Subject: Small robot car for the micro:bit

Hello,

We supply coding kits to primary schools. Teachers keep asking for a small two-wheeled robot car that pupils of eight and over can program with the micro:bit card they already own. We expect to sell 50,000 a year, without card or cells.

The card is 52 wide, 42 tall and 1.6 mm thick, weighs 9 g, and has a 3 mm speaker on its back. It must plug in by its edge contacts (1.27 mm pitch) and pull out by hand. Without the card, the car has to fit a storage pocket 100 x 90 mm and 55 mm deep, and weigh under 100 g without cells.

It should run at 4.5 V on household cells for a 45-minute lesson, reach 0.25 m/s, and carry 0.1 kg in all: cells, card and up to 50 g of accessories. It must follow a 15 mm black line on a printed mat, notice a wall up to 2 m ahead, and have lights and sound. Pupils will add two small servos and I2C sensors on 2.54 mm pins. We update its firmware over USB-C.

Classrooms are rough. A child leans on the cells with 50 N, pushes a cell or the card in with 40 N, and knocks the card's top edge with 10 N. Cells go in backwards, wheels get held, and there is hair on the floor, which must not wind into the drives. If the car rears up, it should drop back on its own.

Our aim is 11 euros ex works. Our manufacturing partner assembles electronics, and has local suppliers for sheet metal, plastics, castings, turned parts, rubber, springs and packaging.

Could you propose a design?

Best regards,
Purchasing, school kits

The designer's answer:

**What the pocket and the price decide**

The pocket is 100 x 90 x 55 mm, and the car has to hold two drives, cells, an upright card and something that looks ahead. The first choice is the chassis. A moulded tub with a circuit board inside is the usual toy. The board I need covers about 5,000 mm², so a 2 mm ABS floor under it adds about 10 g before it has walls or screws. It also costs a large mould and another assembly step. With the parts list near 87 g, that uses up the 100 g. So the board is the chassis: 1.6 mm FR4, 81 mm wide at the wings and 58 mm at the waist between the wheels.

Next, the cells. Three in series give 4.5 V. Three AA weigh about 70 g; with the card and 50 g of accessories that makes 129 g, over the 0.1 kg. Three AAA weigh 34 g and make 93 g, so AAA it is.

A holder for three AAA is 36.6 mm deep. Behind the motors it would make the car 61.5 + 7.7 + 36.6 = 106 mm long, which is too much. Under the board there are 14.9 mm, and a 13 mm holder would hang 1.9 mm over the floor, too low for mat edges. Above the motors it fits: its underside is 16 mm over the board, and its top is 45.5 mm above the floor. It starts 4 mm behind the card, which leaves about 1 mm behind the speaker.

**Drives**

Fully loaded, the car weighs 87 + 100 = 187 g, or 1.83 N. Even with all of that on the two tyres and a friction coefficient of 1, a wheel slips at 0.92 N x 21.5 mm = 0.020 N m. That is the most a drive can use on the floor.

A brushed N20 gearmotor at 150:1 is rated at 0.02 N m and 133 rpm. On a 43 mm tyre, 133 rpm gives π x 0.043 x 133 / 60 = 0.30 m/s. The 100:1 version would reach 0.45 m/s, but with about 0.013 N m it would be overloaded before the tyre slips. The motors lie flat on the board, tail to tail, with 4.8 mm between their solder tabs. I leave out encoders to hold the price, so distance is programmed by time.

The wheel overhangs the gearbox shaft and has no bearing of its own. The bad case is the 50 N hand at one end of the holder, 25.6 mm off centre: 50 x (35 + 25.6) / 70 = 43 N on one wheel. The flat on the shaft starts 5.2 mm from the tyre's middle, so the moment is 224 N mm. The D section has a modulus of about 2.0 mm³, which gives 112 MPa, easy for steel, as even mild steel yields at about 235 MPa. The inner journal in its 0.8 mm brass plate sees 43 x 6.5 / 4.6 = 61 N, and that I want to test.

The N20's gearbox is an open cage, so hair would get in. An ABS cover closes it against the board and also clamps the motor. Keys in its sides enter the cage between two plates. Small ribs under its roof are crushed as two screws pull the cover down, which takes up the play in height without tight tolerances. The cover also carries a rest under the holder's end wall. A thumb pressing a cell in with 40 N, 21.8 mm from the middle, puts 34 N on that rest instead of bending the holder over its two posts.

Between the gearbox's bush and a plain hub, 0.5 mm of shaft would lie bare, and hair would wind up there against the bearing. So each hub has a collar that reaches 0.6 mm over the bush. The shaft's play, the hub's seat on it and the moulding can shift the collar by 0.03 + 0.05 + 0.05 = 0.13 mm, so it runs with a gap of 0.25 mm all round.

**Third support, and rearing up**

A swivel castor swings round at each reversal and pushes the nose off the line. A loose ball in a cup gathers hair. I use a 13 mm ball-shaped roller on two stubs, 55 mm ahead of the axle, which snaps out of an acetal cradle for cleaning. It has to skid sideways when the car turns. I estimate the loaded mass centre 6.6 mm ahead of the axle, so the roller carries only 1.83 x 6.6 / 55 = 0.22 N and the drag is small. A hand on the holder's front edge puts 50 x 20.6 / 55 = 19 N on it.

For rearing, each cover has a spur that passes through the tail and ends 3 mm above the floor, 19 mm behind the axle. It touches at about 10 degrees, while the mass centre is still ahead of the axle, so the car drops back.

**Card, sensors and supply**

The card socket is a bought upright edge connector. A 10 N knock on the card's top edge, 44.5 mm above the board, is 445 N mm. The housing tips about its lower edge, 4.3 mm from the far pair of staple legs, so each leg pulls 52 N. On 0.64 mm square wire that is 126 MPa, without counting the contacts. I would not rely on surface solder alone here.

Three infrared sensors hang under the nose 10 mm apart. On a 15 mm line the middle one sees black and the outer two sit 2.5 mm outside its edges. Their faces are 8.4 mm above the mat. For walls I take an HC-SR04 ultrasonic ranger: it is cheap, reaches past 2 m, and does not care about a wall's colour. It plugs in.

The cells feed the board through a resettable fuse and two transistors back to back, which block reversed cells. The slide switch carries only their gate current. The motor bridge takes 1.5 A a channel against 0.5 A for a stalled motor. The servo ports have their own fuse. These small parts have their ratings set, but are not in the model yet.

The transistors don't help when a single cell is reversed: 1.5 V is left at the board, and the other two cells can charge the reversed one until it leaks or bursts. So the holder has to stop it. Over each plus contact is a ramp that leads the cell's pip in, and it stands 0.4 mm further out than the contact. The shortest pip on an AAA cell is 0.8 mm high, so it drops in under the ramp and touches with 0.8 - 0.4 = 0.4 mm to spare. The flat end of a reversed cell stays 0.4 mm off the contact. The price is that a cell must be pushed back 0.4 mm against its spring to come out.

The battery leads leave under the holder, loop behind the card socket and run to a 2.5 mm pitch plug at the tail. The motor plugs have 2.0 mm pitch, so they can't be swapped with it.

**Making it at 50,000 a year**

That volume pays for moulds on every plastic piece. The hubs and roller are ABS, and the holder is PP because its lips must spring over the cells. The tyres are pressed natural rubber. The roller is two like halves from one mould. The holder needs two slides for the contact holes in its ends. The battery springs are coiled wire, and two of them run on as links to the next cell, which saves separate straps. Motors, ranger, sockets, posts and screws are bought.

**Assembly and service**

The board is soldered complete. Each motor goes into its cover, and the pair is pressed on to the board and screwed from below. Then come the motor plugs, cradle, roller and posts. The holder, with its contacts clinched, is screwed to the posts and plugged in. The wheels are pressed on and the ranger goes in last. Tyres, roller and ranger come off by hand. The motor plugs are under the holder, so a motor change means taking out its two screws first.

**Check against the brief**

- Pocket: met. 88.1 mm long with the switch knob, 81 wide, 45.5 high. The tread grows about 0.7 mm in diameter when fitted and lifts the car by 0.35 mm.
- Mass under 100 g: met on paper. The parts add up to about 87 g; to be weighed.
- 0.25 m/s: just met on paper with fresh cells, but missed later in the lesson. It is 0.30 m/s at 4.5 V, but 0.5 A through about 1 ohm of cells, springs, fuse and transistors leaves 4.0 V at the motors, or 0.27 m/s; to be measured. Speed falls with the voltage, so below about 4.5 x 0.25 / 0.30 = 3.8 V at the motors it is missed, and AAA cells get there within the lesson. A question to the buyer: is 0.25 m/s on fresh cells enough? If not, it takes the 100:1 motor, which needs only 4.5 x 0.25 / 0.45 = 2.5 V and so holds it until the motor bridge drops out at 2.6 V, but can be overloaded before the tyre slips.
- 0.1 kg carried: met, 93 g with the drives inside their rating.
- 4.5 V: met. 45-minute lesson: the car draws about 0.5 A, so 0.38 Ah; to be tested with ordinary cells.
- Card fit and speaker room: met, with a slot of 52.4 x 1.8 mm and 1.1 mm behind the speaker. The force to pull the card out is to be tested.
- Line: spacing suits 15 mm; sensing at 8.4 mm is to be tested, and the sensors' lead order checked against the data sheet.
- Wall at 2 m: within the ranger's rating; to be tested, as it sits only 34 mm above the floor.
- Lights, sound, servo and I2C pins, USB-C: the lamps, buzzer, pins and socket are in place; the circuit behind them is still to be laid out, and the update tried.
- 50 N hand: in the middle, the board sees 25 N x 35 mm = 875 N mm. If only 40 mm of its length carries that, the modulus is 40 x 1.6² / 6 = 17 mm³ and the stress about 50 MPa, against 345 MPa or more for FR4, which is safe. The gearbox journal is to be tested, and so are the crushed ribs that hold the gearbox down, which a hard push may flatten further. So are the spurs: a hand on the holder's rear corner can put 50 x 16 / 19 = 42 N on one of them. A hand on the card or the ranger instead is not covered.
- 40 N on the card: about 20 MPa in the board at the waist, against the same 345 MPa: met. 40 N on a cell: carried by the rests and posts; the lips are to be tested over many changes.
- 10 N on the card's edge: the staple legs hold by the sum above if they are hard-drawn brass, which yields above 300 MPa; their solder joints and repeated knocks are to be tested.
- Reversed cells: blocked by the ramps, whether one is reversed or all three. The 0.4 mm gap is to be tested with cells of several makes, and so is whether a child gets a cell out from under its ramp. Held wheels: the bridge copes; motor heating is to be tested. The gears then carry 0.07 N m, 3.5 times their rating, so the motor's maker must confirm them for that, or the bridge's current limit must be set lower.
- Hair: the gears and shafts are covered, except at two 1.6 mm holes in each gearbox's face, which must be plugged. Hair can still wind round the hubs' collars, creep into their 0.25 mm gap, and wind round the roller's stubs; to be tested. A hair is thinner than that gap, so if it reaches the bush, the collar needs a felt seal.
- Rearing: caught at about 10 degrees; the drop back is to be tested.
- 11 euros: not costed, so it stays open until parts and moulds are quoted. The board as chassis, the missing encoders, the shared roller mould and the standard motors and ranger all serve it.

One more trade-off: the middle cell has no lip over it and is held only by its spring, with its pip 0.4 mm under the ramp.

The question about speed only decides which motor is ordered.

design.py (build123d, millimetres) builds the pieces and their assembly, and ends with product, the parts list, where each made piece names the folder of its shop programs. Its other words: bodies: what moves as one, the first standing still; joins: how the copies of a body hold; joints: a tree, each at 0 in the pose drawn; holds_by: the pair that keeps a setting, or hand, or load; flexible: thin and springy; stops: copies that meet at the end of a range; couples: gears, screws, belts and cables; rolls: how it runs on the floor; cables: drawn only; order: each copy with the way it comes from, and how far; show: about six seconds of the product at work; along: threaded on before the wire is fixed; carries: the load of its use; yearly: how many are made in a year; spec: the ratings, loads, sizes and flows of such a product; drives: what moves each axis; tools: tool points with their payload. Part 1 of 2:

FILE: design.py
"""Two-wheeled classroom robot car for the micro:bit. It looks along -y; the origin lies on the floor under the axle."""
from math import acos, cos, degrees, radians, sin, sqrt, tan

from build123d import *


DRAFT, BLEND = 1, 0.3
SLOPE = tan(radians(DRAFT))
SHUT_OFF = 3  # the draft where one half of a mould shuts on the other
SHUT_SLOPE = tan(radians(SHUT_OFF))
UP = (Align.CENTER, Align.CENTER, Align.MIN)
DOWN = (Align.CENTER, Align.CENTER, Align.MAX)
SIDES = (1, -1)  # the robot's left, then its right

# Wheel
TYRE_D, TYRE_W, TYRE_CROWN, TYRE_EDGE = 43, 8.6, 0.2, 0.5
TREAD_BLOCKS, TREAD_SLANT, TREAD_ZIGZAG, GROOVE_W, GROOVE_DEPTH = 32, 27, 9, 0.8, 0.7
HUB_D, HUB_W, HUB_X, HUB_MID, RIM_WALL = 36, 10.5, 30, 5, 1.2
RIDGE_H, RIDGE_W = 0.8, 2.4  # keeps the tyre on
TYRE_STRETCH = 0.9  # the bore is drawn as moulded, this much under the rim; the tread grows by 0.7 on fitting, which is left out
WEB_FROM, WEB_TO, WINDOW_R, WINDOW_CORNER, SPOKE_W = 4.6, 9.8, 16.2, 0.6, 1.5
BOSS_CIRCLE_R, BIG_BOSS_D, BIG_HOLE_D, SMALL_BOSS_D, SMALL_HOLE_D = 10, 7.4, 4.8, 4.8, 2
BIG_FORK, SMALL_FORK = 44, 34  # half angles of the ribs that tie the bosses to the rim
NAVE_D, NAVE_SHANK_D, VENT_D = 8, 6, 1.7
COLLAR_BORE, COLLAR_L = 4.5, 1.1  # reaches over the gearbox's bush, 0.25 clear all round and 0.4 off the gearbox's face, so that no bare shaft is left for hair
BORE_PLAY, HUB_GRIP, CRUSH_W, CRUSH_ANGLE = 0.1, 0.2, 0.25, 130  # four sharp crush ribs grip the shaft by 0.2 across, and give before the nave does
AXLE_Z = TYRE_D / 2

# N20 gearmotor, 150:1
MOTOR_W, MOTOR_H, MOTOR_X = 12, 10, 28.5
GEARBOX_L, PLATE_T, FRONT_PLATE_T, MID_PLATE_Z = 9.1, 0.8, 1, -5
CAN_L, CAN_WALL, CAP_T, CAP_BOSS_D, CAP_BOSS_H = 13.8, 0.5, 1.2, 5, 1
BUSH_D, BUSH_H, PILLAR_D, PILLAR_AT, FACE_HOLE_PITCH = 4, 1, 2.4, (3.6, 3), 9
SHAFT_D, SHAFT_FLAT, SHAFT_L, FLAT_FROM, JOURNAL_D = 3, 2.5, 10, 1.3, 1.5
MODULE, PINION_TEETH, WHEEL_TEETH, SHIFT, BACKLASH = 0.15, 10, 35, 0.4, 0.03
STAGES = ((-8.1, -7.4), (-7.2, -6.4), (-6.2, -5.2), (-4, -1.1))  # the faces of the four gear wheels
GEAR_PIN_D, GEAR_LINE, RUNNING_PLAY = 0.7, -32, 0.04
GEAR_CENTRES = MODULE * (PINION_TEETH + WHEEL_TEETH) / 2
STAGE_RATIO = WHEEL_TEETH / PINION_TEETH
ROTOR_SHAFT_D, ROTOR_D, ROTOR_Z, ROTOR_L, POLE_W, COMMUTATOR_D, AIR_GAP = 1, 7.4, -19.2, 7.6, 1.2, 2, 0.2
COIL_T, COIL_L = 0.9, 1.5
TAB_PITCH, TAB_W, TAB_T, TAB_L, TAB_HOLE = 6.9, 1.2, 0.2, 2, 0.6
CAN_RIB_L, CAN_RIB_W, CAN_RIB_PITCH, CAN_RIB_DEPTH, CAN_DIMPLE_D, CAP_KEY = 5, 0.6, 3.4, 0.2, 1.4, (1.8, 1.4)
CAN_END = -GEARBOX_L - CAN_L
MOTOR_END = CAN_END - CAP_T
WHEEL_TURN = GEAR_LINE + 180 + 17 * 360 / WHEEL_TEETH  # where the wheels stand, with the last gear in mesh

# Chassis board
BOARD_T = 1.6
BOARD_TOP = AXLE_Z - MOTOR_H / 2
BOARD_Z = BOARD_TOP - BOARD_T
NOSE_Y, NOSE_HALF, WING_HALF, WING_Y, NOSE_R, BOARD_CORNER = -57, 19.8, 40.5, -23.5, 4, 1.5
WAIST_HALF, TAIL_Y, TAIL_R = 29, 24, 4
FLANK_Y = NOSE_Y + WING_HALF - NOSE_HALF
ACCESSORY_HOLES = [(s * x, y) for x, y in ((27, -42), (25.5, -16)) for s in SIDES]
M3_HOLE, ACCESSORY_RING = 3.2, 4.6

# Motor covers, left and right
COVER_L, COVER_WALL, COVER_PLAY, COVER_LEAD_IN = 15, 1.4, 0.05, 0.4
COVER_HALF, COVER_ROOF = MOTOR_W / 2 + COVER_PLAY, MOTOR_H + 3 * COVER_PLAY
KEY_DEPTH, KEY_TIP_W, KEY_TAPER_L = 0.8, 1.4, 2.4
GRIP_RIB_X, GRIP_RIB_R, RIB_GRIP = -13.5, 0.5, 0.05
PAD_Y, PAD_W, COVER_GRIP = 4.6, 0.35, 0.1  # the crush ribs are drawn as moulded; they clamp the motor with about 36 N
REST_L, REST_T = 12, 1.3
EAR_X, EAR_Y, EAR_D, EAR_H, FOOT_W, FOOT_T = -5, 9, 4.8, 6, 5.4, 1.5
COVER_SCREW_D, COVER_SCREW_L, COVER_SCREW_HOLE, COVER_PILOT_D = 2.2, 7, 2.4, 1.75
PEG_X, PEG_HOLE, PEG_GRIP, PEG_L = -9.5, 2, 0.08, 2.6
SPUR_Y, SPUR_HOLE, SPUR_PLAY, SPUR_TIP_D, SPUR_CORE_D, SPUR_CORE_L, SPUR_CLEAR = 19, 4, 0.1, 2.6, 1.8, 9, 3
COVER_SCREWS = [(s * (MOTOR_X + EAR_X), e * EAR_Y) for s in SIDES for e in SIDES]
COVER_PEGS = [(s * (MOTOR_X + PEG_X), -EAR_Y) for s in SIDES]
SPURS = [(s * (MOTOR_X + EAR_X), SPUR_Y) for s in SIDES]

# Front roller and its cradle
BALL_D, ROLLER_Y, BALL_ANGLE, WAIST_D, WAIST_Z, NECK_D, NECK_Z = 13, -55, 46, 5, 8.4, 4.2, 10.6
STUB_D, STUB_END = 2.8, 13.4
BALL_WALL, TONGUE_W, TONGUE_H, WELD_RIDGE, CORE_TIP_D, CORE_Z = 2, 0.9, 1, 0.35, 1.4, 9.2
ROLLER_Z = BALL_D / 2
CRADLE_H = BOARD_Z - ROLLER_Z
CHEEK_X, CHEEK_T, CHEEK_EDGE, CRADLE_T, ROLLER_GAP = 10.9, 3, 0.7, 1.5, 0.6
CHEEK_FRONT, CHEEK_TOE, CHEEK_FOOT, CHEEK_HEEL, CHEEK_KNEE, CRADLE_BACK = -1.6, -5.2, -1.5, 2.8, (6.5, 3), 8.5
FORK_D, FORK_THROAT, FORK_MOUTH, APRON_Z, APRON_LEAN, TOE_Z = 3, 2.6, 3.1, 2.8, 0.4, 0.8
SLIT_W, SLIT_Z = 0.9, 5.4  # lets the toe spring while a stub passes the throat
CRADLE_SCREW_X, CRADLE_SCREW_Y, CRADLE_SCREW_D, CRADLE_SCREW_HOLE = 8, -50.7, 2.6, 2.8
CRADLE_SCREWS = [(s * CRADLE_SCREW_X, CRADLE_SCREW_Y) for s in SIDES]
CRADLE_BOSS_D, CRADLE_BOSS_H, CRADLE_SCREW_L, PILOT_D = 5.2, 6.6, 8, 2.05

# Card socket for the micro:bit edge connector; a second row of contacts grips the card's back
SOCKET_Y, SOCKET_L, SOCKET_W, SOCKET_H, SOCKET_CORNER = -25.5, 56.6, 5.4, 10, 1.2
SLOT_L, SLOT_W, SLOT_DEPTH, CONTACTS, CONTACT_PITCH, CONTACT_W, CONTACT_T, CONTACT_TAIL = 52.4, 1.8, 7.5, 40, 1.27, 0.6, 0.25, 1.2
ANCHOR_X, ANCHOR_SPAN, ANCHOR_H = 27.1, 3.2, 6  # a staple in each end of the housing is soldered through the board
CARD_T, SPEAKER_H, SPEAKER_GAP = 1.6, 3, 1.1  # the micro:bit V2, and the room between the speaker on its back and the holder
ANCHOR_LEGS = [(s * ANCHOR_X, SOCKET_Y + e * ANCHOR_SPAN / 2) for s in SIDES for e in SIDES]
CONTACT_XS = [(k - (CONTACTS - 1) / 2) * CONTACT_PITCH for k in range(CONTACTS)]

# Battery holder for three AAA cells (IEC R03, 10.5 x 44.5)
HOLDER_L, HOLDER_H, END_WALL, SIDE_WALL, HOLDER_CORNER = 52.8, 13, 1.6, 1.2, 3
BAY_PITCH, BAY_R, FLOOR_TOP, FLOOR_T, FLOOR_PAD_D = 11.8, 5.3, 2, 1.3, 7.5
LIP_ANGLE, LIP_TOP, LIP_FROM, LIP_TO, NOTCH_Z, NOTCH_HALF, NOTCH_R = 32, (4.6, 5.1), 9.5, 22.6, 8, 7.6, 1.5
DIVIDER_T, DIVIDER_LOW, DIVIDER_HIGH, DIVIDER_FLAT, DIVIDER_GAP, LINK_GAP = 1, 4, 11, 14, 5.2, 2.5
EYELET_SEAT_D, EYELET_SEAT_DEPTH, LEAD_HOLE_D, LEAD_HOLE_X = 7, 0.5, 1.8, 23.65
POST_AF, POST_H, POST_THREAD = 4.7, 16, 6
SUNK_HEAD_D, SUNK_HEAD_H, HEAD_SINK, HOLDER_SCREW_L = 5.5, 1.65, 0.1, 6
HOLDER_Z = BOARD_TOP + POST_H
HOLDER_HALF = BAY_PITCH + BAY_R + SIDE_WALL
HOLDER_Y = SOCKET_Y + CARD_T / 2 + SPEAKER_H + SPEAKER_GAP + HOLDER_HALF
BAY_END = HOLDER_L / 2 - END_WALL
CELL_Z = FLOOR_TOP + BAY_R
POSTS = [(0, HOLDER_Y + s * BAY_PITCH) for s in SIDES]
EYELET_D, EYELET_BORE, EYELET_HEAD_D, EYELET_HEAD_H, STAR_D, STAR_T, PETAL_W = 2.4, 1.6, 3.8, 0.6, 5.8, 0.35, 1.2
WIRE_D, EYE_R, SPRING_PITCH, SPRING_TAIL = 0.5, 1.5, 2.1, 4
# The coil as (degrees, radius, pitch): out from under the eyelet, up the cone, and a closed end that the eyelet's head passes
COIL = [(90, EYE_R, 0), (90, 2.3, 0), (90, 2.3, SPRING_PITCH), *((180, round(3.05 - 0.1 * k, 2), SPRING_PITCH) for k in range(8)), (270, 2.3, 0.8)]
TAG_D, TAG_L, TAG_W = 4, 4, 2
LEAD_HOLES = [(LEAD_HOLE_X, BAY_PITCH), (-LEAD_HOLE_X, EYE_R / 2 - BAY_PITCH)]  # under the plus tag and the minus spring's tail
# Where the contacts stand, as (side, bay): bay -1 is the front one
LINK_ENDS, MINUS_END, PLUS_END = ((-1, 1), (1, 0)), (-1, -1), (1, 1)
PLUS_EYELETS = [(-side, bay) for side, bay in (*LINK_ENDS, MINUS_END)]
RAMP_W, RAMP_H = 1.6, WIRE_D + EYELET_HEAD_H + 0.4  # leads a cell's pip (0.8 high or more) over the plus eyelet's head, and keeps a reversed cell's flat end 0.4 off it
RAMP_Z = CELL_Z + EYELET_HEAD_D / 2 + 0.15
NEST_T, COIL_NEST, TAG_NEST = 1, (3.4, 2.4, 2.6), (2.05, 1.9, 1)  # two ribs under a coil or the tag: (radius, offset, depth)

# HC-SR04 ranger; its origin is the middle of its board's face
RANGER_L, RANGER_H, RANGER_T, RANGER_Y, RANGER_Z, RANGER_HOLES, RANGER_HOLE_D = 45, 20, 1.2, -36.4, 33.7, (42, 16.8), 1.6
EYE_PITCH, EYE_D, EYE_L, EYE_WALL, EYE_MOUTH, EYE_BASE = 25.6, 16, 11.5, 0.5, 13, 4
MESH_T, MESH_PITCH, MESH_WIRE, CONE_D, CONE_H = 0.2, 0.9, 0.25, 7, 3
CRYSTAL_L, CRYSTAL_W, CRYSTAL_H, CRYSTAL_Z = 10.2, 3.7, 3.6, 7.4
RANGER_SOCKET_H = 5

# 2.54 mm pin headers: (x of the first pin, y, pins), one strip to a row
PITCH, PIN_W, PIN_GRIP, PIN_UP, PIN_DOWN, PIN_HOLE, STRIP_H = 2.54, 0.64, 0.04, 8.5, 3, 1, 2.5
HEADER_REAR_Y, HEADER_OUTER_X, I2C_X = -25.7, 38.4, 30.2
I2C_ROWS = [(I2C_X, HEADER_REAR_Y - k * PITCH, 2) for k in (3, 2, 1, 0)]  # 3.3 V, ground, clock, data
SERVO_ROWS = [(HEADER_OUTER_X - PITCH, HEADER_REAR_Y - k * PITCH, 2) for k in (2, 1, 0)]  # ground, plus, pulse
SIGNAL_ROWS = [(-HEADER_OUTER_X, HEADER_REAR_Y - k * PITCH, 3) for k in (2, 1, 0)]  # ground, 3.3 V, P0 to P2
HEADER_PINS = [(x + k * PITCH, y) for x, y, pins in I2C_ROWS + SERVO_ROWS + SIGNAL_ROWS for k in range(pins)]
RANGER_SOCKET_Y = RANGER_Y + RANGER_T + PITCH / 2
RANGER_PIN_XS = [(k - 1.5) * PITCH for k in range(4)]

# Lamps, sensors and switches
LAMP_X, LAMP_Y, LAMP_D, LAMP_L, LAMP_FLANGE_D, LAMP_FLANGE_T = 16, -45, 8, 10.6, 9.1, 1.8
LAMP_LEAD_W, LAMP_LEAD_PITCH, LAMP_LEAD_BACK, LAMP_HOLE = 0.45, 1.27, 1.6, 0.75
LAMP_LEAD_XS = [(k - 1.5) * LAMP_LEAD_PITCH for k in range(4)]
LINE_PITCH, LINE_Y, LINE_LEAD_W, LINE_LEAD_UP, LINE_HOLE = 10, -39.3, 0.5, 2.2, 0.8
LINE_BODY = (6.4, 4.9, 6.5)
LINE_XS = (LINE_PITCH, 0, -LINE_PITCH)
LINE_LEADS = [(a * PITCH / 2, b * PITCH / 2) for a, b in ((-1, 1), (-1, -1), (1, -1), (1, 1))]  # anode, cathode, collector, emitter, seen on the lenses
SENSOR_LEADS = [(x + a, LINE_Y + b) for x in LINE_XS for a, b in LINE_LEADS]
BUTTON_Y, BUTTON_BODY, BUTTON_CAP_D, BUTTON_H = -46, (4.6, 3.8, 1.6), 2.8, 2.6
RECEIVER_Y, RECEIVER_BODY, RECEIVER_LENS_D = -52.6, (4, 5, 2), 3
USB_W, USB_H, USB_L, USB_WALL, USB_MOUTH, USB_TURN = 8.94, 3.26, 7.3, 0.3, (-36.4, -40.9), -45  # USB Type-C receptacle
USB_LEGS = [(s * 4.32, y, slot) for s in SIDES for y, slot in ((2.6, 1.2), (6.78, 1.7))]  # with the length of each leg's slot
USB_PEGS, USB_PEG_HOLE, USB_SLOT_W = [(s * 2.89, 6.25) for s in SIDES], 0.65, 0.6
USB_DIMPLE, USB_CRIMP = (1.7, 5), (2.2, 1.4, 1)
SWITCH_AT, SWITCH_BODY, SWITCH_TRAVEL, SWITCH_KNOB = (14.6, 20.4), (8.6, 4.4, 4.7), 2, (2, 4, 2)
SWITCH_PIN_PITCH, SWITCH_PIN_HOLE, SWITCH_LUG_PITCH, SWITCH_LUG_HOLE = 2, 0.9, 8.2, 1.5
MUTE_AT, MUTE_PEGS, MUTE_PEG_HOLE = (0, 21.7), (3, 0.33), 0.9  # the buzzer's switch, under the tail
BUZZER_AT, BUZZER_BODY = (-10.5, -15), (8.5, 8.5, 3)

# JST two-way sockets, PH for the motors and XH for the cells, as (pitch, body, the body's offset from the pins, pin, top of the plug)
PH_PITCH, XH_PITCH, PH_HOLE, XH_HOLE, JST_WALL, JST_FLOOR = 2, 2.5, 0.75, 1, 0.5, 1.5
PH = (PH_PITCH, (5.9, 4.5, 6), -0.55, 0.5, 8)
XH = (XH_PITCH, (7.4, 5.75, 7), -0.53, 0.64, 9.8)
BATTERY_SOCKET = (-13.7, 20.6)
MOTOR_SOCKETS = [(s * 8.5, 10) for s in SIDES]
BATTERY_LEAD_D, MOTOR_LEAD_D = 1.3, 0.8


def polar(r, angle):
    return r * cos(radians(angle)), r * sin(radians(angle))


def usb_point(x, y):
    """A point of the USB socket (y from its mouth inward) on the board."""
    p = (Pos(*USB_MOUTH) * Rot(0, 0, USB_TURN) * Pos(x, y)).position
    return p.X, p.Y


def pin_row(middle, pitch, count):
    return [(middle[0] + (k - (count - 1) / 2) * pitch, middle[1]) for k in range(count)]


# Every round hole of the board, by diameter
BOARD_HOLES = [
    (M3_HOLE, ACCESSORY_HOLES + POSTS),
    (COVER_SCREW_HOLE, COVER_SCREWS),
    (PEG_HOLE, COVER_PEGS),
    (SPUR_HOLE, SPURS),
    (CRADLE_SCREW_HOLE, CRADLE_SCREWS),
    (PIN_HOLE, HEADER_PINS + ANCHOR_LEGS + [(x, RANGER_SOCKET_Y) for x in RANGER_PIN_XS]),
    (LAMP_HOLE, [(s * LAMP_X + x, LAMP_Y + LAMP_LEAD_BACK) for s in SIDES for x in LAMP_LEAD_XS]),
    (LINE_HOLE, SENSOR_LEADS),
    (USB_PEG_HOLE, [usb_point(*peg) for peg in USB_PEGS]),
    (PH_HOLE, [at for socket in MOTOR_SOCKETS for at in pin_row(socket, PH_PITCH, 2)]),
    (XH_HOLE, pin_row(BATTERY_SOCKET, XH_PITCH, 2)),
    (SWITCH_PIN_HOLE, pin_row(SWITCH_AT, SWITCH_PIN_PITCH, 3)),
    (SWITCH_LUG_HOLE, pin_row(SWITCH_AT, SWITCH_LUG_PITCH, 2)),
    (MUTE_PEG_HOLE, pin_row((MUTE_AT[0], MUTE_AT[1] + MUTE_PEGS[1]), MUTE_PEGS[0], 2)),
]


# ---------------------------------------------------------------- made pieces

def board_outline():
    half = [(NOSE_HALF, NOSE_Y, NOSE_R), (WING_HALF, FLANK_Y, NOSE_R), (WING_HALF, WING_Y, BOARD_CORNER), (WAIST_HALF, WING_Y, BOARD_CORNER), (WAIST_HALF, TAIL_Y, TAIL_R)]
    corners = half + [(-x, y, r) for x, y, r in reversed(half)]
    with BuildSketch() as outline:
        Polygon(*[(x, y) for x, y, _ in corners], align=None)
        for x, y, r in corners:
            fillet(outline.vertices().sort_by_distance((x, y, 0))[0], r)
    return outline.sketch


def make_chassis_board():
    with BuildPart() as board:
        extrude(board_outline(), BOARD_T)
        with BuildSketch():
            for d, places in BOARD_HOLES:
                with Locations(*places):
                    Circle(d / 2)
            for x, y, slot in USB_LEGS:
                with Locations(usb_point(x, y)):
                    SlotOverall(slot, USB_SLOT_W, rotation=USB_TURN + 90)
        extrude(amount=BOARD_T, mode=Mode.SUBTRACT)
    return board.part


def hub_windows():
    """The openings between the six spokes, their bosses and the forks to the rim."""
    with BuildSketch() as windows:
        Circle(WINDOW_R)
        Circle(NAVE_D / 2, mode=Mode.SUBTRACT)
        with PolarLocations(BOSS_CIRCLE_R / 2, 6):
            Rectangle(BOSS_CIRCLE_R, SPOKE_W, mode=Mode.SUBTRACT)
        for start, boss_d, fork in ((0, BIG_BOSS_D, BIG_FORK), (60, SMALL_BOSS_D, SMALL_FORK)):
            with PolarLocations(BOSS_CIRCLE_R, 3, start):
                Circle(boss_d / 2, mode=Mode.SUBTRACT)
                with Locations(Rot(0, 0, fork), Rot(0, 0, -fork)):
                    Rectangle(BOSS_CIRCLE_R, SPOKE_W, align=(Align.MIN, Align.CENTER), mode=Mode.SUBTRACT)
        fillet(windows.vertices(), WINDOW_CORNER)
        for start, hole_d in ((0, BIG_HOLE_D), (60, SMALL_HOLE_D)):
            with PolarLocations(BOSS_CIRCLE_R, 3, start):
                Circle(hole_d / 2)
    return windows.sketch


def hub_bore():
    flat, tip, root = SHAFT_FLAT - SHAFT_D / 2, -HUB_GRIP / 2, BORE_PLAY + HUB_GRIP / 2
    with BuildSketch() as section:
        Circle((SHAFT_D + BORE_PLAY) / 2)
        with Locations((flat + BORE_PLAY / 2, 0)):
            Rectangle(SHAFT_D, SHAFT_D, align=(Align.MIN, Align.CENTER), mode=Mode.SUBTRACT)
        # Each rib is CRUSH_W wide at the bore's wall, half way from its tip to its root
        with Locations(*[at for s in SIDES for at in (Rot(0, 0, s * CRUSH_ANGLE) * Pos(SHAFT_D / 2, 0), Pos(flat, s * SHAFT_D / 4))]):
            Polygon((tip, 0), (root, -CRUSH_W), (root, CRUSH_W), align=None, mode=Mode.SUBTRACT)
    return section.sketch


def make_hub():
    r, inner, lead_in = HUB_D / 2, HUB_D / 2 - RIM_WALL, 0.4
    bore_depth = MOTOR_X + SHAFT_L - HUB_X
    with BuildPart() as hub:
        with BuildSketch(Plane.XZ) as section:
            Polygon((0, 0), (COLLAR_BORE / 2, 0), (COLLAR_BORE / 2 + COLLAR_L * SLOPE, -COLLAR_L), (NAVE_SHANK_D / 2 - COLLAR_L * SLOPE, -COLLAR_L), (NAVE_SHANK_D / 2 + WEB_FROM * SLOPE, WEB_FROM), (inner - WEB_FROM * SLOPE, WEB_FROM), (inner, 0),
                    (r - HUB_MID * SLOPE, 0), (r, HUB_MID - RIDGE_W / 2 - RIDGE_H / 2), (r + RIDGE_H, HUB_MID - RIDGE_W / 2), (r + RIDGE_H + RIDGE_W / 2 * SLOPE, HUB_MID),
                    (r + RIDGE_H, HUB_MID + RIDGE_W / 2), (r, HUB_MID + RIDGE_W / 2 + RIDGE_H / 2), (r - HUB_MID * SLOPE, HUB_W),
                    (inner, HUB_W), (inner - 0.1, WEB_TO), (0, WEB_TO), align=None)
            fillet([v for v in section.vertices() if v.X > r - 0.5 and abs(v.Y - HUB_MID) > HUB_MID - 0.1], BLEND)
            fillet([v for v in section.vertices() if v.X > 0 and min(abs(v.Y - WEB_FROM), abs(v.Y - WEB_TO)) < 0.01], BLEND)
        revolve(axis=Axis.Z)
        for window in hub_windows().faces():
            with BuildPart(mode=Mode.SUBTRACT) as core:
                extrude(Plane.XY.offset(WEB_FROM) * window, WEB_TO - WEB_FROM)
                draft(core.faces().filter_by(Plane.XY, reverse=True), Plane.XY.offset(WEB_FROM), DRAFT)
        # D-bore for the N20 shaft, 3 mm with a 2.5 mm flat; the shaft stops on its floor
        extrude(hub_bore(), bore_depth, mode=Mode.SUBTRACT)
        Cone(SHAFT_D / 2 + lead_in, SHAFT_D / 2 - 2 * lead_in, 3 * lead_in, align=UP, mode=Mode.SUBTRACT)
        Cylinder(VENT_D / 2, HUB_W, align=UP, mode=Mode.SUBTRACT)
    return hub.part


def make_tyre():
    r, seat, half, pitch = TYRE_D / 2, (HUB_D - TYRE_STRETCH) / 2, TYRE_W / 2, 360 / TREAD_BLOCKS
    with BuildPart() as tyre:
        with BuildSketch(Plane.XZ) as section:
            with BuildLine():
                Polyline((r - TYRE_CROWN, half), (seat, half), (seat, RIDGE_W / 2 + RIDGE_H / 2), (seat + RIDGE_H, RIDGE_W / 2), (seat + RIDGE_H, -RIDGE_W / 2),
                         (seat, -RIDGE_W / 2 - RIDGE_H / 2), (seat, -half), (r - TYRE_CROWN, -half))
                ThreePointArc((r - TYRE_CROWN, -half), (r, 0), (r - TYRE_CROWN, half))
            make_face()
            fillet([v for v in section.vertices() if v.X > r - 1], TYRE_EDGE)
        revolve(axis=Axis.Z)
        # Two staggered rows of slanted grooves, and the zigzag groove between them
        floor = Plane(origin=(r - GROOVE_DEPTH, 0, 0), x_dir=(0, 1, 0), z_dir=(1, 0, 0))
        with BuildPart(mode=Mode.SUBTRACT):
            for side, start in ((1, 0), (-1, pitch / 2)):
                with PolarLocations(0, TREAD_BLOCKS, start), Locations(floor.location * Rot(0, 0, side * (90 + TREAD_SLANT))):
                    Box(TYRE_W * 0.7, GROOVE_W, 2 * GROOVE_DEPTH, align=(Align.MIN, Align.CENTER, Align.MIN))
        with PolarLocations(0, TREAD_BLOCKS, pitch / 4), Locations(floor.location * Rot(0, 0, TREAD_ZIGZAG)):
            Box(radians(pitch) * r * 1.05, GROOVE_W, 2 * GROOVE_DEPTH, align=UP, mode=Mode.SUBTRACT)
    return tyre.part


def make_motor_cover():
    """The left cover. Its feet stand flat on the board, and z = 0 is their sole."""
    half, roof, top = COVER_HALF, COVER_ROOF, COVER_ROOF + COVER_WALL
    key_from, key_to = MID_PLATE_Z + PLATE_T + COVER_PLAY, -FRONT_PLATE_T - COVER_PLAY
    key_x, key_half, key_y = (key_from + key_to) / 2, (key_to - key_from) / 2, half - KEY_DEPTH
    spur_r, tip_r, spur_l = (SPUR_HOLE - SPUR_PLAY) / 2, SPUR_TIP_D / 2, BOARD_TOP - SPUR_CLEAR
    with BuildPart() as cover:
        with BuildSketch():
            Rectangle(COVER_L, 2 * (half + COVER_WALL + top * SLOPE), align=(Align.MAX, Align.CENTER))
        extrude(amount=top, taper=DRAFT)
        fillet(cover.edges().filter_by(Axis.X).group_by(Axis.Z)[-1], COVER_WALL)
        # The two open ends lean as the mould's shut-offs do
        with BuildSketch(Plane.XZ):
            Trapezoid(COVER_L, top, 90 - SHUT_OFF, align=(Align.MAX, Align.MIN))
        extrude(amount=MOTOR_W, both=True, mode=Mode.INTERSECT)
        # Two screw bosses, a front foot for the peg, and a ribbed rear foot for the spur
        with BuildSketch():
            with Locations((EAR_X, 0)):
                SlotCenterToCenter(2 * EAR_Y, EAR_D, rotation=90)
        extrude(amount=EAR_H, taper=DRAFT)
        with BuildSketch():
            with Locations((EAR_X, SPUR_Y / 2)):
                SlotCenterToCenter(SPUR_Y, FOOT_W, rotation=90)
            with Locations(((EAR_X + PEG_X) / 2, -EAR_Y / 2)):
                RectangleRounded(EAR_X - PEG_X + FOOT_W, EAR_Y + FOOT_W, FOOT_W / 2)
        extrude(amount=FOOT_T, taper=DRAFT)
        with BuildPart():
            with BuildSketch():
                with Locations((EAR_X, EAR_Y)):
                    Rectangle(COVER_WALL, SPUR_Y - EAR_Y - SPUR_CORE_D * 0.7, align=(Align.CENTER, Align.MIN))
            extrude(amount=EAR_H, taper=DRAFT)
            with BuildSketch(Plane.YZ):
                Polygon((EAR_Y, 0), (SPUR_Y, 0), (SPUR_Y, FOOT_T), (EAR_Y, EAR_H), align=None)
            extrude(amount=-COVER_L, mode=Mode.INTERSECT)
        # Seat for the N20 body, 12 x 10
        with BuildSketch(Plane.YZ) as seat:
            Trapezoid(2 * (half + roof * SLOPE), roof, 90 - DRAFT, align=(Align.CENTER, Align.MIN))
            fillet(seat.vertices().group_by(Axis.Y)[-1], 2 * BLEND)
        extrude(amount=-COVER_L, mode=Mode.SUBTRACT)
        # Two tapered keys between the gearbox's plates hold the motor endwise; two crush ribs centre its can, and keep it in the cover until both are on the board
        with BuildSketch(Plane.XZ):
            flank = [(KEY_TIP_W / 2, 0), (key_half - (roof - KEY_TAPER_L) * SLOPE / 2, KEY_TAPER_L), (key_half, roof)]
            Polygon(*[(key_x + x, z) for x, z in flank], *[(key_x - x, z) for x, z in reversed(flank)], align=None)
        extrude(amount=half + COVER_WALL / 2, both=True)
        with Locations(*[(GRIP_RIB_X, s * (MOTOR_W / 2 - RIB_GRIP + GRIP_RIB_R)) for s in SIDES]):
            Cone(GRIP_RIB_R - roof * SLOPE / 4, GRIP_RIB_R + roof * SLOPE / 4, roof, align=UP)
        with BuildSketch(Plane.YZ):
            flank = [(half + roof * SLOPE + COVER_LEAD_IN, 0), (key_y + (roof - KEY_TAPER_L) * SLOPE, KEY_TAPER_L), (key_y, roof)]
            Polygon(*flank, *[(-y, z) for y, z in reversed(flank)], align=None)
        extrude(amount=-COVER_L, mode=Mode.SUBTRACT)
        # Two sharp ribs under the roof, next to the walls: the screws crush them on the gearbox's plates, which takes up all play and cannot overload the roof
        with BuildSketch(Plane.YZ.offset(-top * SHUT_SLOPE)):
            with Locations(*[(s * PAD_Y, roof) for s in SIDES]):
                Polygon((-PAD_W / 2, 0), (0, MOTOR_H - COVER_GRIP - roof), (PAD_W / 2, 0), align=None)
        extrude(amount=-GEARBOX_L)
        # A rest under the holder's end wall; it also keeps the leads off the tyre
        with BuildSketch(Plane.XY.offset(top)):
            with Locations(((HOLDER_L - END_WALL) / 2 - MOTOR_X, 0)):
                SlotOverall(REST_L, REST_T, rotation=90)
        extrude(amount=POST_H - top, taper=DRAFT)
        # Peg and spur locate the cover in the board. The peg is tight in its hole; the spur goes on down, and meets the floor when the car rears by 10 degrees
        with BuildSketch():
            with Locations((PEG_X, -EAR_Y)):
                Circle((PEG_HOLE + PEG_GRIP) / 2)
        extrude(amount=-PEG_L)
        chamfer(cover.edges().group_by(Axis.Z)[0], COVER_LEAD_IN)
        with BuildSketch(Plane.XZ.offset(-SPUR_Y)) as spur:
            with Locations((EAR_X, 0)):
                Polygon((0, 0), (0, -spur_l), (tip_r, -spur_l), (spur_r, -BOARD_T), (spur_r, 0), align=None)
            fillet(spur.vertices().sort_by_distance((EAR_X + tip_r, -spur_l, 0))[0], tip_r - BLEND)
        revolve(axis=Axis((EAR_X, SPUR_Y, 0), (0, 0, 1)))
        with Locations((EAR_X, SPUR_Y, FOOT_T)):
            Cone(SPUR_CORE_D / 3, SPUR_CORE_D / 2, SPUR_CORE_L, align=DOWN, mode=Mode.SUBTRACT)
        # Pilot holes for the thread-forming screws, entered from below
        with Locations(*[Pos(EAR_X, s * EAR_Y) * Rot(180, 0, 0) for s in SIDES]):
            CounterSinkHole(COVER_PILOT_D / 2, COVER_SCREW_HOLE / 2, EAR_H)
    return cover.part


def make_right_motor_cover():
    with BuildPart() as cover:
        mirror(make_motor_cover(), about=Plane.YZ)
    return cover.part


def roller_flank(gap=0):
    """The roller's outline from its equator to its neck, as (radius, z)."""
    ball = BALL_D / 2 + gap
    with BuildLine() as flank:
        dome = CenterArc((0, 0), ball, 0, BALL_ANGLE)
        cove = TangentArc(dome @ 1, (WAIST_D / 2 + gap, WAIST_Z), tangent=dome % 1)
        Line(cove @ 1, (NECK_D / 2 + gap, NECK_Z))
    return flank.line


def make_roller_half():
    room, lead_in = BALL_D / 2 - BALL_WALL, 0.3
    with BuildPart() as half:
        with BuildSketch(Plane.XZ) as section:
            with BuildLine():
                add(roller_flank())
                Polyline((NECK_D / 2, NECK_Z), (STUB_D / 2, NECK_Z), (STUB_D / 2, STUB_END - lead_in), (STUB_D / 2 - lead_in, STUB_END), (0, STUB_END),
                         (0, CORE_Z), (CORE_TIP_D / 2, CORE_Z), (CORE_TIP_D / 2 + 0.4, BALL_D / 2), polar(room, BALL_ANGLE))
                RadiusArc(polar(room, BALL_ANGLE), (room, 0), room)
                Line((room, 0), (BALL_D / 2, 0))
            make_face()
            fillet(section.vertices().sort_by_distance((STUB_D / 2, NECK_Z, 0))[0], 0.2)
        revolve(axis=Axis.Z)
        # Two tongues and two rebates: like halves locate each other. The ridge on each tongue melts in the ultrasonic weld
        for start in (0, 180):
            with BuildSketch(Plane.XZ.rotated((0, 0, start + 3))):
                Polygon((room, 0), (room, -TONGUE_H), (room + TONGUE_W / 2, -TONGUE_H - WELD_RIDGE), (room + TONGUE_W - 0.1, -TONGUE_H), (room + TONGUE_W, 0), align=None)
            revolve(axis=Axis.Z, revolution_arc=84)
            with BuildSketch(Plane.XZ.rotated((0, 0, start + 90))):
                Polygon((0, 0), (room + TONGUE_W + 0.1, 0), (room + TONGUE_W, TONGUE_H + 0.1), (0, TONGUE_H + 0.1), align=None)
            revolve(axis=Axis.Z, revolution_arc=90, mode=Mode.SUBTRACT)
    return half.part


def cheek_outline():
    """A cheek seen along the roller's axis, which is the origin."""
    with BuildSketch() as cheek:
        Polygon((CHEEK_FRONT, CRADLE_H), (CHEEK_TOE, TOE_Z), (CHEEK_TOE + 0.6, CHEEK_FOOT), (CHEEK_HEEL, CHEEK_FOOT), (CHEEK_HEEL + 0.8, TOE_Z), CHEEK_KNEE,
                (CRADLE_BACK - CRADLE_T * SLOPE, CRADLE_H - CRADLE_T), (CRADLE_BACK, CRADLE_H), align=None)
        fillet([v for v in cheek.vertices() if v.Y < CRADLE_H / 2], 1.4)
    return cheek.sketch


def make_roller_cradle():
    outer, deep = CHEEK_X + CHEEK_T, CRADLE_H - CHEEK_FOOT
    bosses = [(s * CRADLE_SCREW_X, CRADLE_SCREW_Y - ROLLER_Y) for s in SIDES]
    throat = -sqrt(FORK_D ** 2 - FORK_THROAT ** 2) / 2
    with BuildPart() as cradle:
        extrude(Plane.YZ * cheek_outline(), outer + 1, both=True)
        with BuildSketch(Plane.XZ):
            with Locations((0, CHEEK_FOOT - 1)):
                Trapezoid(2 * (outer + deep * SLOPE), deep + 2, 90 + DRAFT, align=(Align.CENTER, Align.MIN))
        extrude(amount=2 * CRADLE_BACK, both=True, mode=Mode.INTERSECT)
        fillet([e for e in cradle.edges() if abs(e.center().X) > CHEEK_X and e.center().Z < CRADLE_H - 0.1], CHEEK_EDGE)
        # Between the cheeks only the base and an apron are left
        with BuildPart(mode=Mode.SUBTRACT):
            with BuildSketch(Plane.XZ):
                with Locations((0, CHEEK_FOOT)):
                    Trapezoid(2 * CHEEK_X, deep, 90 - DRAFT * 0.6, align=(Align.CENTER, Align.MIN))
            extrude(amount=2 * CRADLE_BACK, both=True)
            with BuildSketch(Plane.YZ):
                Polygon((CHEEK_FRONT, CRADLE_H), (CHEEK_FRONT + APRON_LEAN, APRON_Z), (CHEEK_FRONT + CRADLE_T - deep * SLOPE, APRON_Z), (CHEEK_FRONT + CRADLE_T, CRADLE_H - CRADLE_T),
                        (CRADLE_BACK + 1, CRADLE_H - CRADLE_T), (CRADLE_BACK + 1, CRADLE_H), align=None)
            extrude(amount=outer, both=True, mode=Mode.SUBTRACT)
        # The forks that the stubs snap into
        with BuildSketch(Plane.YZ):
            Circle(FORK_D / 2)
            Polygon((-FORK_THROAT / 2, throat), (-FORK_MOUTH / 2, CHEEK_FOOT), (FORK_MOUTH / 2, CHEEK_FOOT), (FORK_THROAT / 2, throat), align=None)
        extrude(amount=outer + 1, both=True, mode=Mode.SUBTRACT)
        for s in SIDES:
            with BuildSketch(Plane.YZ.offset(s * (CHEEK_X - 0.3))) as slit:
                with Locations(((SLIT_W - FORK_D) / 2, 0)):
                    Trapezoid(SLIT_W, SLIT_Z, 90 - DRAFT / 2, align=(Align.CENTER, Align.MIN))
                fillet(slit.vertices().group_by(Axis.Y)[-1], 0.4 * SLIT_W)
            extrude(amount=s * 2 * CHEEK_T, mode=Mode.SUBTRACT)
        with BuildSketch(Plane.XY.offset(CRADLE_H)):
            with Locations(*bosses):
                Circle(CRADLE_BOSS_D / 2)
            with Locations(*[(s * (CRADLE_SCREW_X + CHEEK_X + 1) / 2, bosses[0][1]) for s in SIDES]):
                Rectangle(CHEEK_X + 1 - CRADLE_SCREW_X, CRADLE_T)
        extrude(amount=-CRADLE_BOSS_H, taper=DRAFT)
        # Room for the roller
        with BuildSketch(Plane.XY.rotated((0, 0, -90))):
            with BuildLine():
                add(roller_flank(ROLLER_GAP))
                mirror(about=Plane.XZ)
                Polyline((NECK_D / 2 + ROLLER_GAP, NECK_Z), (0, NECK_Z), (0, -NECK_Z), (NECK_D / 2 + ROLLER_GAP, -NECK_Z))
            make_face()
        revolve(axis=Axis.X, mode=Mode.SUBTRACT)
        with Locations(*[(x, y, CRADLE_H) for x, y in bosses]):
            CounterSinkHole(PILOT_D / 2, CRADLE_SCREW_HOLE / 2, CRADLE_BOSS_H)
    return cradle.part


def lip_outline():
    """The lip that curls over an outer cell, seen along the cell. The thickest cell springs it by 0.65."""
    with BuildSketch() as lip:
        with BuildLine():
            inner = CenterArc((BAY_PITCH, CELL_Z), BAY_R, 0, LIP_ANGLE)
            outer = TangentArc((HOLDER_HALF, CELL_Z), (BAY_PITCH + LIP_TOP[0], CELL_Z + LIP_TOP[1]), tangent=(0, 1))
            Line(inner @ 0, outer @ 0)
            Line(inner @ 1, outer @ 1)
        make_face()
    return lip.sketch


def make_battery_holder():
    inner, lean, skirt = BAY_PITCH + BAY_R, SLOPE / 1.5, FLOOR_TOP - FLOOR_T
    eyelets = [(k * BAY_PITCH, CELL_Z) for k in (-1, 0, 1)]
    with BuildPart() as holder:
        # A tray, as high as the end walls
        with BuildSketch(Plane.YZ) as end:
            Trapezoid(2 * (HOLDER_HALF + CELL_Z * lean), HOLDER_H, 90 - degrees(lean), align=(Align.CENTER, Align.MIN))
            fillet(end.vertices().group_by(Axis.Y)[-1], HOLDER_CORNER)
        extrude(amount=HOLDER_L / 2, both=True)
        with BuildSketch(Plane.XY.offset(FLOOR_TOP)):
            Rectangle(2 * (BAY_END - (CELL_Z - FLOOR_TOP) * lean), 2 * (inner - (CELL_Z - FLOOR_TOP) * lean))
        extrude(amount=HOLDER_H, taper=-degrees(lean), mode=Mode.SUBTRACT)
        with BuildSketch(Plane.XZ):
            with Locations((0, CELL_Z)):
                Trapezoid(2 * BAY_END, HOLDER_H, 90 + degrees(lean), align=(Align.CENTER, Align.MIN))
        extrude(amount=HOLDER_L, both=True, mode=Mode.SUBTRACT)
        # Side walls: two lips each, a finger notch between them and a slit at each end
        with BuildPart() as lips:
            extrude(Plane.YZ * lip_outline(), LIP_TO, both=True)
            mirror(about=Plane.XZ)
            with BuildSketch(Plane.XZ) as notch:
                Polygon((-NOTCH_HALF, NOTCH_Z), (NOTCH_HALF, NOTCH_Z), (LIP_FROM + 0.5, HOLDER_H), (-LIP_FROM - 0.5, HOLDER_H), align=None)
                fillet(notch.vertices().group_by(Axis.Y)[0], NOTCH_R)
            extrude(amount=HOLDER_L, both=True, mode=Mode.SUBTRACT)
        # Dividers, open in the middle; each has a notch at one end wall, in which a spring's link lies
        for s in SIDES:
            with BuildPart():
                with BuildSketch(Plane.YZ):
                    with Locations((s * BAY_PITCH / 2, FLOOR_TOP)):
                        Trapezoid(DIVIDER_T + 2 * HOLDER_H * lean, HOLDER_H, 90 - degrees(lean), align=(Align.CENTER, Align.MIN))
                extrude(amount=HOLDER_L / 2, both=True)
                slant, sill = (DIVIDER_HIGH - DIVIDER_LOW) / (BAY_END - DIVIDER_FLAT), CELL_Z - s * EYE_R - WIRE_D / 2 - 0.05
                with BuildSketch(Plane.XZ):
                    Polygon((-s * (BAY_END + 0.2), FLOOR_TOP), (-s * (BAY_END + 0.2), sill), (-s * (BAY_END - LINK_GAP + 0.2), sill), (-s * (BAY_END - LINK_GAP), DIVIDER_HIGH - LINK_GAP * slant),
                            (-s * DIVIDER_FLAT, DIVIDER_LOW), (s * DIVIDER_FLAT, DIVIDER_LOW), (s * (BAY_END + 0.2), DIVIDER_HIGH), (s * (BAY_END + 0.2), FLOOR_TOP), align=None)
                    with Locations((0, FLOOR_TOP)):
                        Trapezoid(DIVIDER_GAP, DIVIDER_LOW, 90 + 2 * DRAFT, align=(Align.CENTER, Align.MIN), mode=Mode.SUBTRACT)
                extrude(amount=HOLDER_L, both=True, mode=Mode.INTERSECT)
        # Nests hold the coils and the tag in line with their holes until they are clinched
        for (side, bay), (radius, offset, depth) in (*((end, COIL_NEST) for end in (*LINK_ENDS, MINUS_END)), (PLUS_END, TAG_NEST)):
            with BuildPart():
                with BuildSketch(Plane.XY.offset(FLOOR_TOP)):
                    with Locations(*[(side * (BAY_END + (END_WALL / 2 - depth) / 2), bay * BAY_PITCH + e * offset) for e in SIDES]):
                        Rectangle(depth + END_WALL / 2, NEST_T)
                extrude(amount=CELL_Z - FLOOR_TOP - 0.65 * radius, taper=degrees(lean))
                with Locations((0, bay * BAY_PITCH, CELL_Z)):
                    Cylinder(radius, HOLDER_L, rotation=(0, 90, 0), mode=Mode.SUBTRACT)
        # A ramp over each plus eyelet
        for side, bay in PLUS_EYELETS:
            for z, proud, width in ((RAMP_Z, RAMP_H, RAMP_W), (HOLDER_H, -0.1, 0.9 * RAMP_W)):
                with BuildSketch(Plane.XY.offset(z)):
                    with Locations((side * (BAY_END + (END_WALL / 2 - proud) / 2), bay * BAY_PITCH)):
                        Rectangle(proud + END_WALL / 2, width)
            loft()
        # The floor: hollow underneath but for two pads, with a window under each lip and ramp
        with BuildSketch():
            Rectangle(2 * BAY_END, 2 * inner)
            with Locations(*[(0, s * BAY_PITCH) for s in SIDES]):
                Circle(FLOOR_PAD_D / 2, mode=Mode.SUBTRACT)
        extrude(amount=skirt, mode=Mode.SUBTRACT)
        add([lip_cores(), ramp_cores()], mode=Mode.SUBTRACT)
        with Locations(*[(0, s * BAY_PITCH, FLOOR_TOP) for s in SIDES]):
            CounterSinkHole(M3_HOLE / 2, SUNK_HEAD_D / 2 + 0.3 + HEAD_SINK, FLOOR_TOP, 90)
        with Locations(LEAD_HOLES[1]):  # the plus lead leaves by its ramp's window
            Cylinder(LEAD_HOLE_D / 2, FLOOR_TOP, align=UP, mode=Mode.SUBTRACT)
        # Holes and seats of the six eyelets
        for s in SIDES:
            with BuildSketch(Plane.YZ.offset(s * HOLDER_L / 2)):
                with Locations(*eyelets):
                    Circle(EYELET_SEAT_D / 2)
            extrude(amount=-s * EYELET_SEAT_DEPTH, mode=Mode.SUBTRACT)
            with BuildSketch(Plane.YZ.offset(s * HOLDER_L / 2)):
                with Locations(*eyelets):
                    Circle(EYELET_D / 2 + 0.05)
            extrude(amount=-s * (END_WALL + 0.2), mode=Mode.SUBTRACT)
    return holder.part


def lip_cores():
    """The room under the four lips, open through the floor."""
    tip = polar(BAY_R, LIP_ANGLE)
    spread = (CELL_Z + tip[1]) * SHUT_SLOPE
    start, end = NOTCH_HALF - 1 - spread, LIP_TO + 0.05 + spread
    with BuildPart() as cores:
        with BuildSketch(Plane.YZ):
            with BuildLine():
                under = CenterArc((BAY_PITCH, CELL_Z), BAY_R, 0, LIP_ANGLE)
                Polyline(under @ 1, (BAY_PITCH + tip[0] - spread, 0), (BAY_PITCH + BAY_R + 0.1, 0), under @ 0)
            make_face()
        extrude(amount=HOLDER_L / 2)
        with BuildSketch(Plane.XZ):
            with Locations((start, 0)):
                Trapezoid(end - start, HOLDER_H, 90 - SHUT_OFF, align=(Align.MIN, Align.MIN))
        extrude(amount=HOLDER_L, both=True, mode=Mode.INTERSECT)
        mirror(about=Plane.XZ)
        mirror(about=Plane.YZ)
    return cores.part


def ramp_cores():
    """The room under the three ramps, open through the floor."""
    tip_w = 1.05 * RAMP_W
    with BuildPart() as cores:
        for side, bay in PLUS_EYELETS:
            for z, proud, sunk, width in ((0, 2 * RAMP_H, 0.15, tip_w + 2 * RAMP_Z * SHUT_SLOPE), (RAMP_Z, RAMP_H + 0.3, 0.05, tip_w)):
                with BuildSketch(Plane.XY.offset(z)):
                    with Locations((side * (BAY_END + (sunk - proud) / 2), bay * BAY_PITCH)):
                        Rectangle(proud + sunk, width)
            loft()
    return cores.part


def link_spring_steps():
    """A hook for the neighbour's plus eyelet, the link, and the coil. A radius of 0 is a straight length."""
    return [(180, EYE_R, 0), (BAY_PITCH, 0, 0), *COIL]


def end_spring_steps():
    return [(SPRING_TAIL, 0, 0), *COIL]


def wire_start(steps):
    """Where a spring's wire begins, and its heading in degrees."""
    if steps[0][1]:
        return Vector(-BAY_PITCH, EYE_R, WIRE_D / 2), 180
    return Vector(-SPRING_TAIL, -EYE_R, WIRE_D / 2), 0


def coiled_wire(steps):
    at, heading = wire_start(steps)
    with BuildPart() as wire:
        for amount, radius, pitch in steps:
            way, inward = Vector(*polar(1, heading)), Vector(*polar(1, heading + 90))
            with BuildSketch(Plane(origin=at, x_dir=inward, z_dir=way)):
                Circle(WIRE_D / 2)
            if not radius:
                extrude(amount=amount)
                at += way * amount
                continue
            centre, rise = at + inward * radius, pitch * amount / 360
            if pitch:
                sweep(path=Plane(origin=centre, x_dir=-inward, z_dir=(0, 0, 1)) * Edge.make_helix(pitch, rise, radius), is_frenet=True)
            else:
                revolve(axis=Axis(centre, (0, 0, 1)), revolution_arc=amount)
            heading += amount
            at = centre + Vector(*polar(radius, heading - 90), rise)
    return wire.part


def make_link_spring():
    return coiled_wire(link_spring_steps())


def make_end_spring():
    return coiled_wire(end_spring_steps())


# ---------------------------------------------------------------- the gearmotor; z = 0 is the gearbox's face

def gear_outline(teeth, shift):
    """Involute teeth of 20 degrees, one on +x."""
    pitch_r = MODULE * teeth / 2
    base, tip, root = pitch_r * cos(radians(20)), pitch_r + MODULE * (0.9 + shift), pitch_r - MODULE * (1.25 - shift)
    involute = lambda r: degrees(tan(acos(min(base / r, 1))) - acos(min(base / r, 1)))
    thick = 90 / teeth + degrees((MODULE * shift * tan(radians(20)) - BACKLASH / 4) / pitch_r) + involute(pitch_r)
    flank = [(r, thick - involute(r)) for r in (root, (2 * root + tip) / 3, (root + 2 * tip) / 3, tip)]
    tooth = [(r, -a) for r, a in flank] + flank[::-1]
    with BuildSketch() as gear:
        Polygon(*[polar(r, a + k * 360 / teeth) for k in range(teeth) for r, a in tooth], align=None)
    return gear.sketch


def can_section(inset=0):
    with BuildSketch() as section:
        Circle(MOTOR_W / 2 - inset)
        Rectangle(MOTOR_W, MOTOR_H - 2 * inset, mode=Mode.INTERSECT)
    return section.sketch


def make_gearbox_cage():
    pins = [polar(s * GEAR_CENTRES, GEAR_LINE) for s in SIDES]
    with BuildPart() as cage:
        for z, t in ((-GEARBOX_L, PLATE_T), (MID_PLATE_Z, PLATE_T), (-FRONT_PLATE_T, FRONT_PLATE_T)):
            with BuildSketch(Plane.XY.offset(z)):
                RectangleRounded(MOTOR_W, MOTOR_H, 0.8)
            extrude(amount=t)
        with Locations(*[(s * PILLAR_AT[0], s * PILLAR_AT[1]) for s in SIDES]):
            Cylinder(PILLAR_D / 2, GEARBOX_L, align=DOWN)
        Cylinder(BUSH_D / 2, BUSH_H, align=UP)
        # The last pinion passes the middle plate
        with BuildSketch(Plane.XY.offset(MID_PLATE_Z)):
            with Locations(Rot(0, 0, GEAR_LINE) * Pos(GEAR_CENTRES + 2, 0)):
                SlotCenterToCenter(4, 2.4)
            Circle((JOURNAL_D + RUNNING_PLAY) / 2)
        extrude(amount=PLATE_T, mode=Mode.SUBTRACT)
        with Locations(*pins):
            Cylinder((GEAR_PIN_D - RUNNING_PLAY) / 2, GEARBOX_L, align=DOWN)
        Cylinder((SHAFT_D + RUNNING_PLAY) / 2, 2 * BUSH_H + 0.2, mode=Mode.SUBTRACT)
        with Locations((0, 0, -GEARBOX_L)):
            Cylinder(BUSH_D / 2, PLATE_T, align=UP, mode=Mode.SUBTRACT)
        with Locations(*[(s * FACE_HOLE_PITCH / 2, 0) for s in SIDES]):
            Cylinder(0.8, FRONT_PLATE_T, align=DOWN, mode=Mode.SUBTRACT)
    return cage.part


def compound_gear(stage):
    """The wheel of one stage with the pinion of the next."""
    (z0, z1), (_, z2) = STAGES[stage], STAGES[stage + 1]
    with BuildPart() as gear:
        extrude(Plane.XY.offset(z0) * gear_outline(WHEEL_TEETH, -SHIFT), z1 - z0)
        extrude(Plane.XY.offset(z1) * gear_outline(PINION_TEETH, SHIFT), z2 - z1 + 0.05)
        Cylinder(GEAR_PIN_D / 2, GEARBOX_L, align=DOWN, mode=Mode.SUBTRACT)
    return gear.part


def make_first_gear():
    return compound_gear(0)


def make_second_gear():
    return compound_gear(1)


def make_third_gear():
    return compound_gear(2)

def make_output_shaft():
    z0, z1 = STAGES[3]
    with BuildPart() as shaft:
        with BuildSketch(Plane.XZ):
            Polygon((0, STAGES[1][0]), ((GEAR_PIN_D - RUNNING_PLAY) / 2, STAGES[1][0]), ((GEAR_PIN_D - RUNNING_PLAY) / 2, MID_PLATE_Z - 0.1), (JOURNAL_D / 2, MID_PLATE_Z - 0.1), (JOURNAL_D / 2, z0 - 0.15),
                    (SHAFT_D / 2, z0 - 0.15), (SHAFT_D / 2, SHAFT_L - 0.3), (SHAFT_D / 2 - 0.3, SHAFT_L), (0, SHAFT_L), align=None)
        revolve(axis=Axis.Z)
        extrude(Plane.XY.offset(z0) * gear_outline(WHEEL_TEETH, -SHIFT), z1 - z0)
        with Locations((SHAFT_FLAT - SHAFT_D / 2, 0, FLAT_FROM)):
            Box(SHAFT_D, SHAFT_D, SHAFT_L, align=(Align.MIN, Align.CENTER, Align.MIN), mode=Mode.SUBTRACT)
    return shaft.part


def cap_key():
    with BuildPart() as key:
        with Locations((0, MOTOR_H / 2, CAN_END)):
            Box(CAP_KEY[0], CAN_WALL, CAP_KEY[1], align=(Align.CENTER, Align.MAX, Align.MIN))
    return key.part


def make_motor_can():
    with BuildPart() as can:
        extrude(Plane.XY.offset(CAN_END) * can_section(), CAN_L)
        extrude(Plane.XY.offset(CAN_END) * can_section(CAN_WALL), CAN_L - CAN_WALL, mode=Mode.SUBTRACT)
        with Locations((0, 0, -GEARBOX_L)):
            Cylinder(BUSH_D / 2, 2 * PLATE_T)
        Cylinder((ROTOR_SHAFT_D + RUNNING_PLAY) / 2, -CAN_END, align=DOWN, mode=Mode.SUBTRACT)
        # Pressed ribs and dimples that stop the magnets, and a notch for the cap's key
        for s in SIDES:
            with BuildSketch(Plane.XZ.offset(s * MOTOR_H / 2)):
                with Locations((0, ROTOR_Z + ROTOR_L / 2)), GridLocations(CAN_RIB_PITCH, 1, 2, 1):
                    SlotOverall(CAN_RIB_L, CAN_RIB_W, rotation=90)
            extrude(amount=-s * CAN_RIB_DEPTH, mode=Mode.SUBTRACT)
        with Locations((0, 0, -GEARBOX_L - CAN_DIMPLE_D)), PolarLocations(MOTOR_W / 2 + CAN_DIMPLE_D / 2 - CAN_RIB_DEPTH, 2, 40):
            Sphere(CAN_DIMPLE_D / 2, mode=Mode.SUBTRACT)
        add(cap_key(), mode=Mode.SUBTRACT)
    return can.part


def make_motor_magnet():
    with BuildPart() as magnet:
        with BuildSketch(Plane.XY.offset(ROTOR_Z - 0.5)):
            Circle(MOTOR_W / 2 - CAN_WALL)
            Circle(ROTOR_D / 2 + AIR_GAP, mode=Mode.SUBTRACT)
            Polygon((0, 0), polar(MOTOR_W, -52), polar(MOTOR_W, 52), align=None, mode=Mode.INTERSECT)
        extrude(amount=ROTOR_L + 1)
    return magnet.part


def make_motor_cap():
    with BuildPart() as cap:
        extrude(Plane.XY.offset(MOTOR_END) * can_section(), CAP_T)
        add(cap_key())
        with Locations((0, 0, MOTOR_END)):
            Cylinder(CAP_BOSS_D / 2, CAP_BOSS_H, align=DOWN)
            Cylinder((ROTOR_SHAFT_D + RUNNING_PLAY) / 2, 4 * CAP_T, mode=Mode.SUBTRACT)
            with Locations(*[(s * TAB_PITCH / 2, 0) for s in SIDES]):
                Box(TAB_T, TAB_W, 4 * CAP_T, mode=Mode.SUBTRACT)
    return cap.part


def make_motor_brush():
    """A solder tab, and the leaf that lies on the commutator."""
    x, leaf_z = TAB_PITCH / 2, CAN_END + 0.5
    with BuildPart() as brush:
        with Locations((x, 0, MOTOR_END - TAB_L)):
            Box(TAB_T, TAB_W, leaf_z + 1 - MOTOR_END + TAB_L, align=UP)
            with Locations((0, 0, TAB_W / 2)):
                Cylinder(TAB_HOLE / 2, 2 * TAB_T, rotation=(0, 90, 0), mode=Mode.SUBTRACT)
        with Locations((x + TAB_T / 2, 0, leaf_z)):
            Box(TAB_T, COMMUTATOR_D / 2, 1, align=(Align.MAX, Align.MIN, Align.MIN))
            with Locations((0, COMMUTATOR_D / 2)):
                Box(x + 0.8, TAB_T / 2, 1, align=(Align.MAX, Align.MIN, Align.MIN))
    return brush.part


def make_rotor():
    with BuildPart() as rotor:
        with Locations((0, 0, STAGES[0][1])):
            Cylinder(ROTOR_SHAFT_D / 2, STAGES[0][1] - MOTOR_END + CAP_BOSS_H - 0.2, align=DOWN)
        extrude(Plane.XY.offset(STAGES[0][0] - 0.1) * gear_outline(PINION_TEETH, SHIFT), STAGES[0][1] - STAGES[0][0] + 0.1)
        with BuildSketch(Plane.XY.offset(ROTOR_Z)):
            Circle(ROTOR_D / 2)
            Circle(ROTOR_D / 2 - 0.5, mode=Mode.SUBTRACT)
            with PolarLocations(ROTOR_D / 2, 3, 60):
                Rectangle(2, 1, mode=Mode.SUBTRACT)
            with PolarLocations(0, 3):
                Rectangle(ROTOR_D / 2 - 0.3, POLE_W, align=(Align.MIN, Align.CENTER))
            Circle(COMMUTATOR_D / 2)
        extrude(amount=ROTOR_L)
        with Locations((0, 0, CAN_END + 0.05)):
            Cylinder(COMMUTATOR_D / 2, -GEARBOX_L - PLATE_T - CAN_END - 0.1, align=UP)
    return rotor.part


def make_rotor_winding():
    """Three coils of one wire, with their taps round the commutator."""
    with BuildPart() as winding:
        for turn in (0, 120, 240):
            with BuildSketch(Plane.YZ.rotated((0, 0, turn)).offset(COMMUTATOR_D / 2 + 0.2)):
                with Locations((0, ROTOR_Z + ROTOR_L / 2)):
                    RectangleRounded(POLE_W + 2 * COIL_T, ROTOR_L + 2 * COIL_T, COIL_T)
                    Rectangle(POLE_W, ROTOR_L, mode=Mode.SUBTRACT)
            extrude(amount=COIL_L)
        with BuildSketch(Plane.XY.offset(ROTOR_Z - COIL_T / 2)):
            Circle(COMMUTATOR_D / 2 + COIL_L / 2)
            Circle(COMMUTATOR_D / 2, mode=Mode.SUBTRACT)
        extrude(amount=-COIL_T)
    return winding.part


# ---------------------------------------------------------------- the ranger; it faces +z, with y upward

def make_ranger_board():
    with BuildPart() as board:
        Box(RANGER_L, RANGER_H, RANGER_T, align=DOWN)
        with GridLocations(*RANGER_HOLES, 2, 2):
            Hole(RANGER_HOLE_D / 2)
    return board.part


def make_ranger_can():
    with BuildPart() as can:
        Cylinder(EYE_D / 2, EYE_L, align=UP)
        fillet(can.edges().group_by(Axis.Z)[-1], 0.7)
        Cylinder(EYE_D / 2 - EYE_WALL, EYE_L - EYE_WALL, align=UP, mode=Mode.SUBTRACT)
        Hole(EYE_MOUTH / 2, EYE_L)
    return can.part
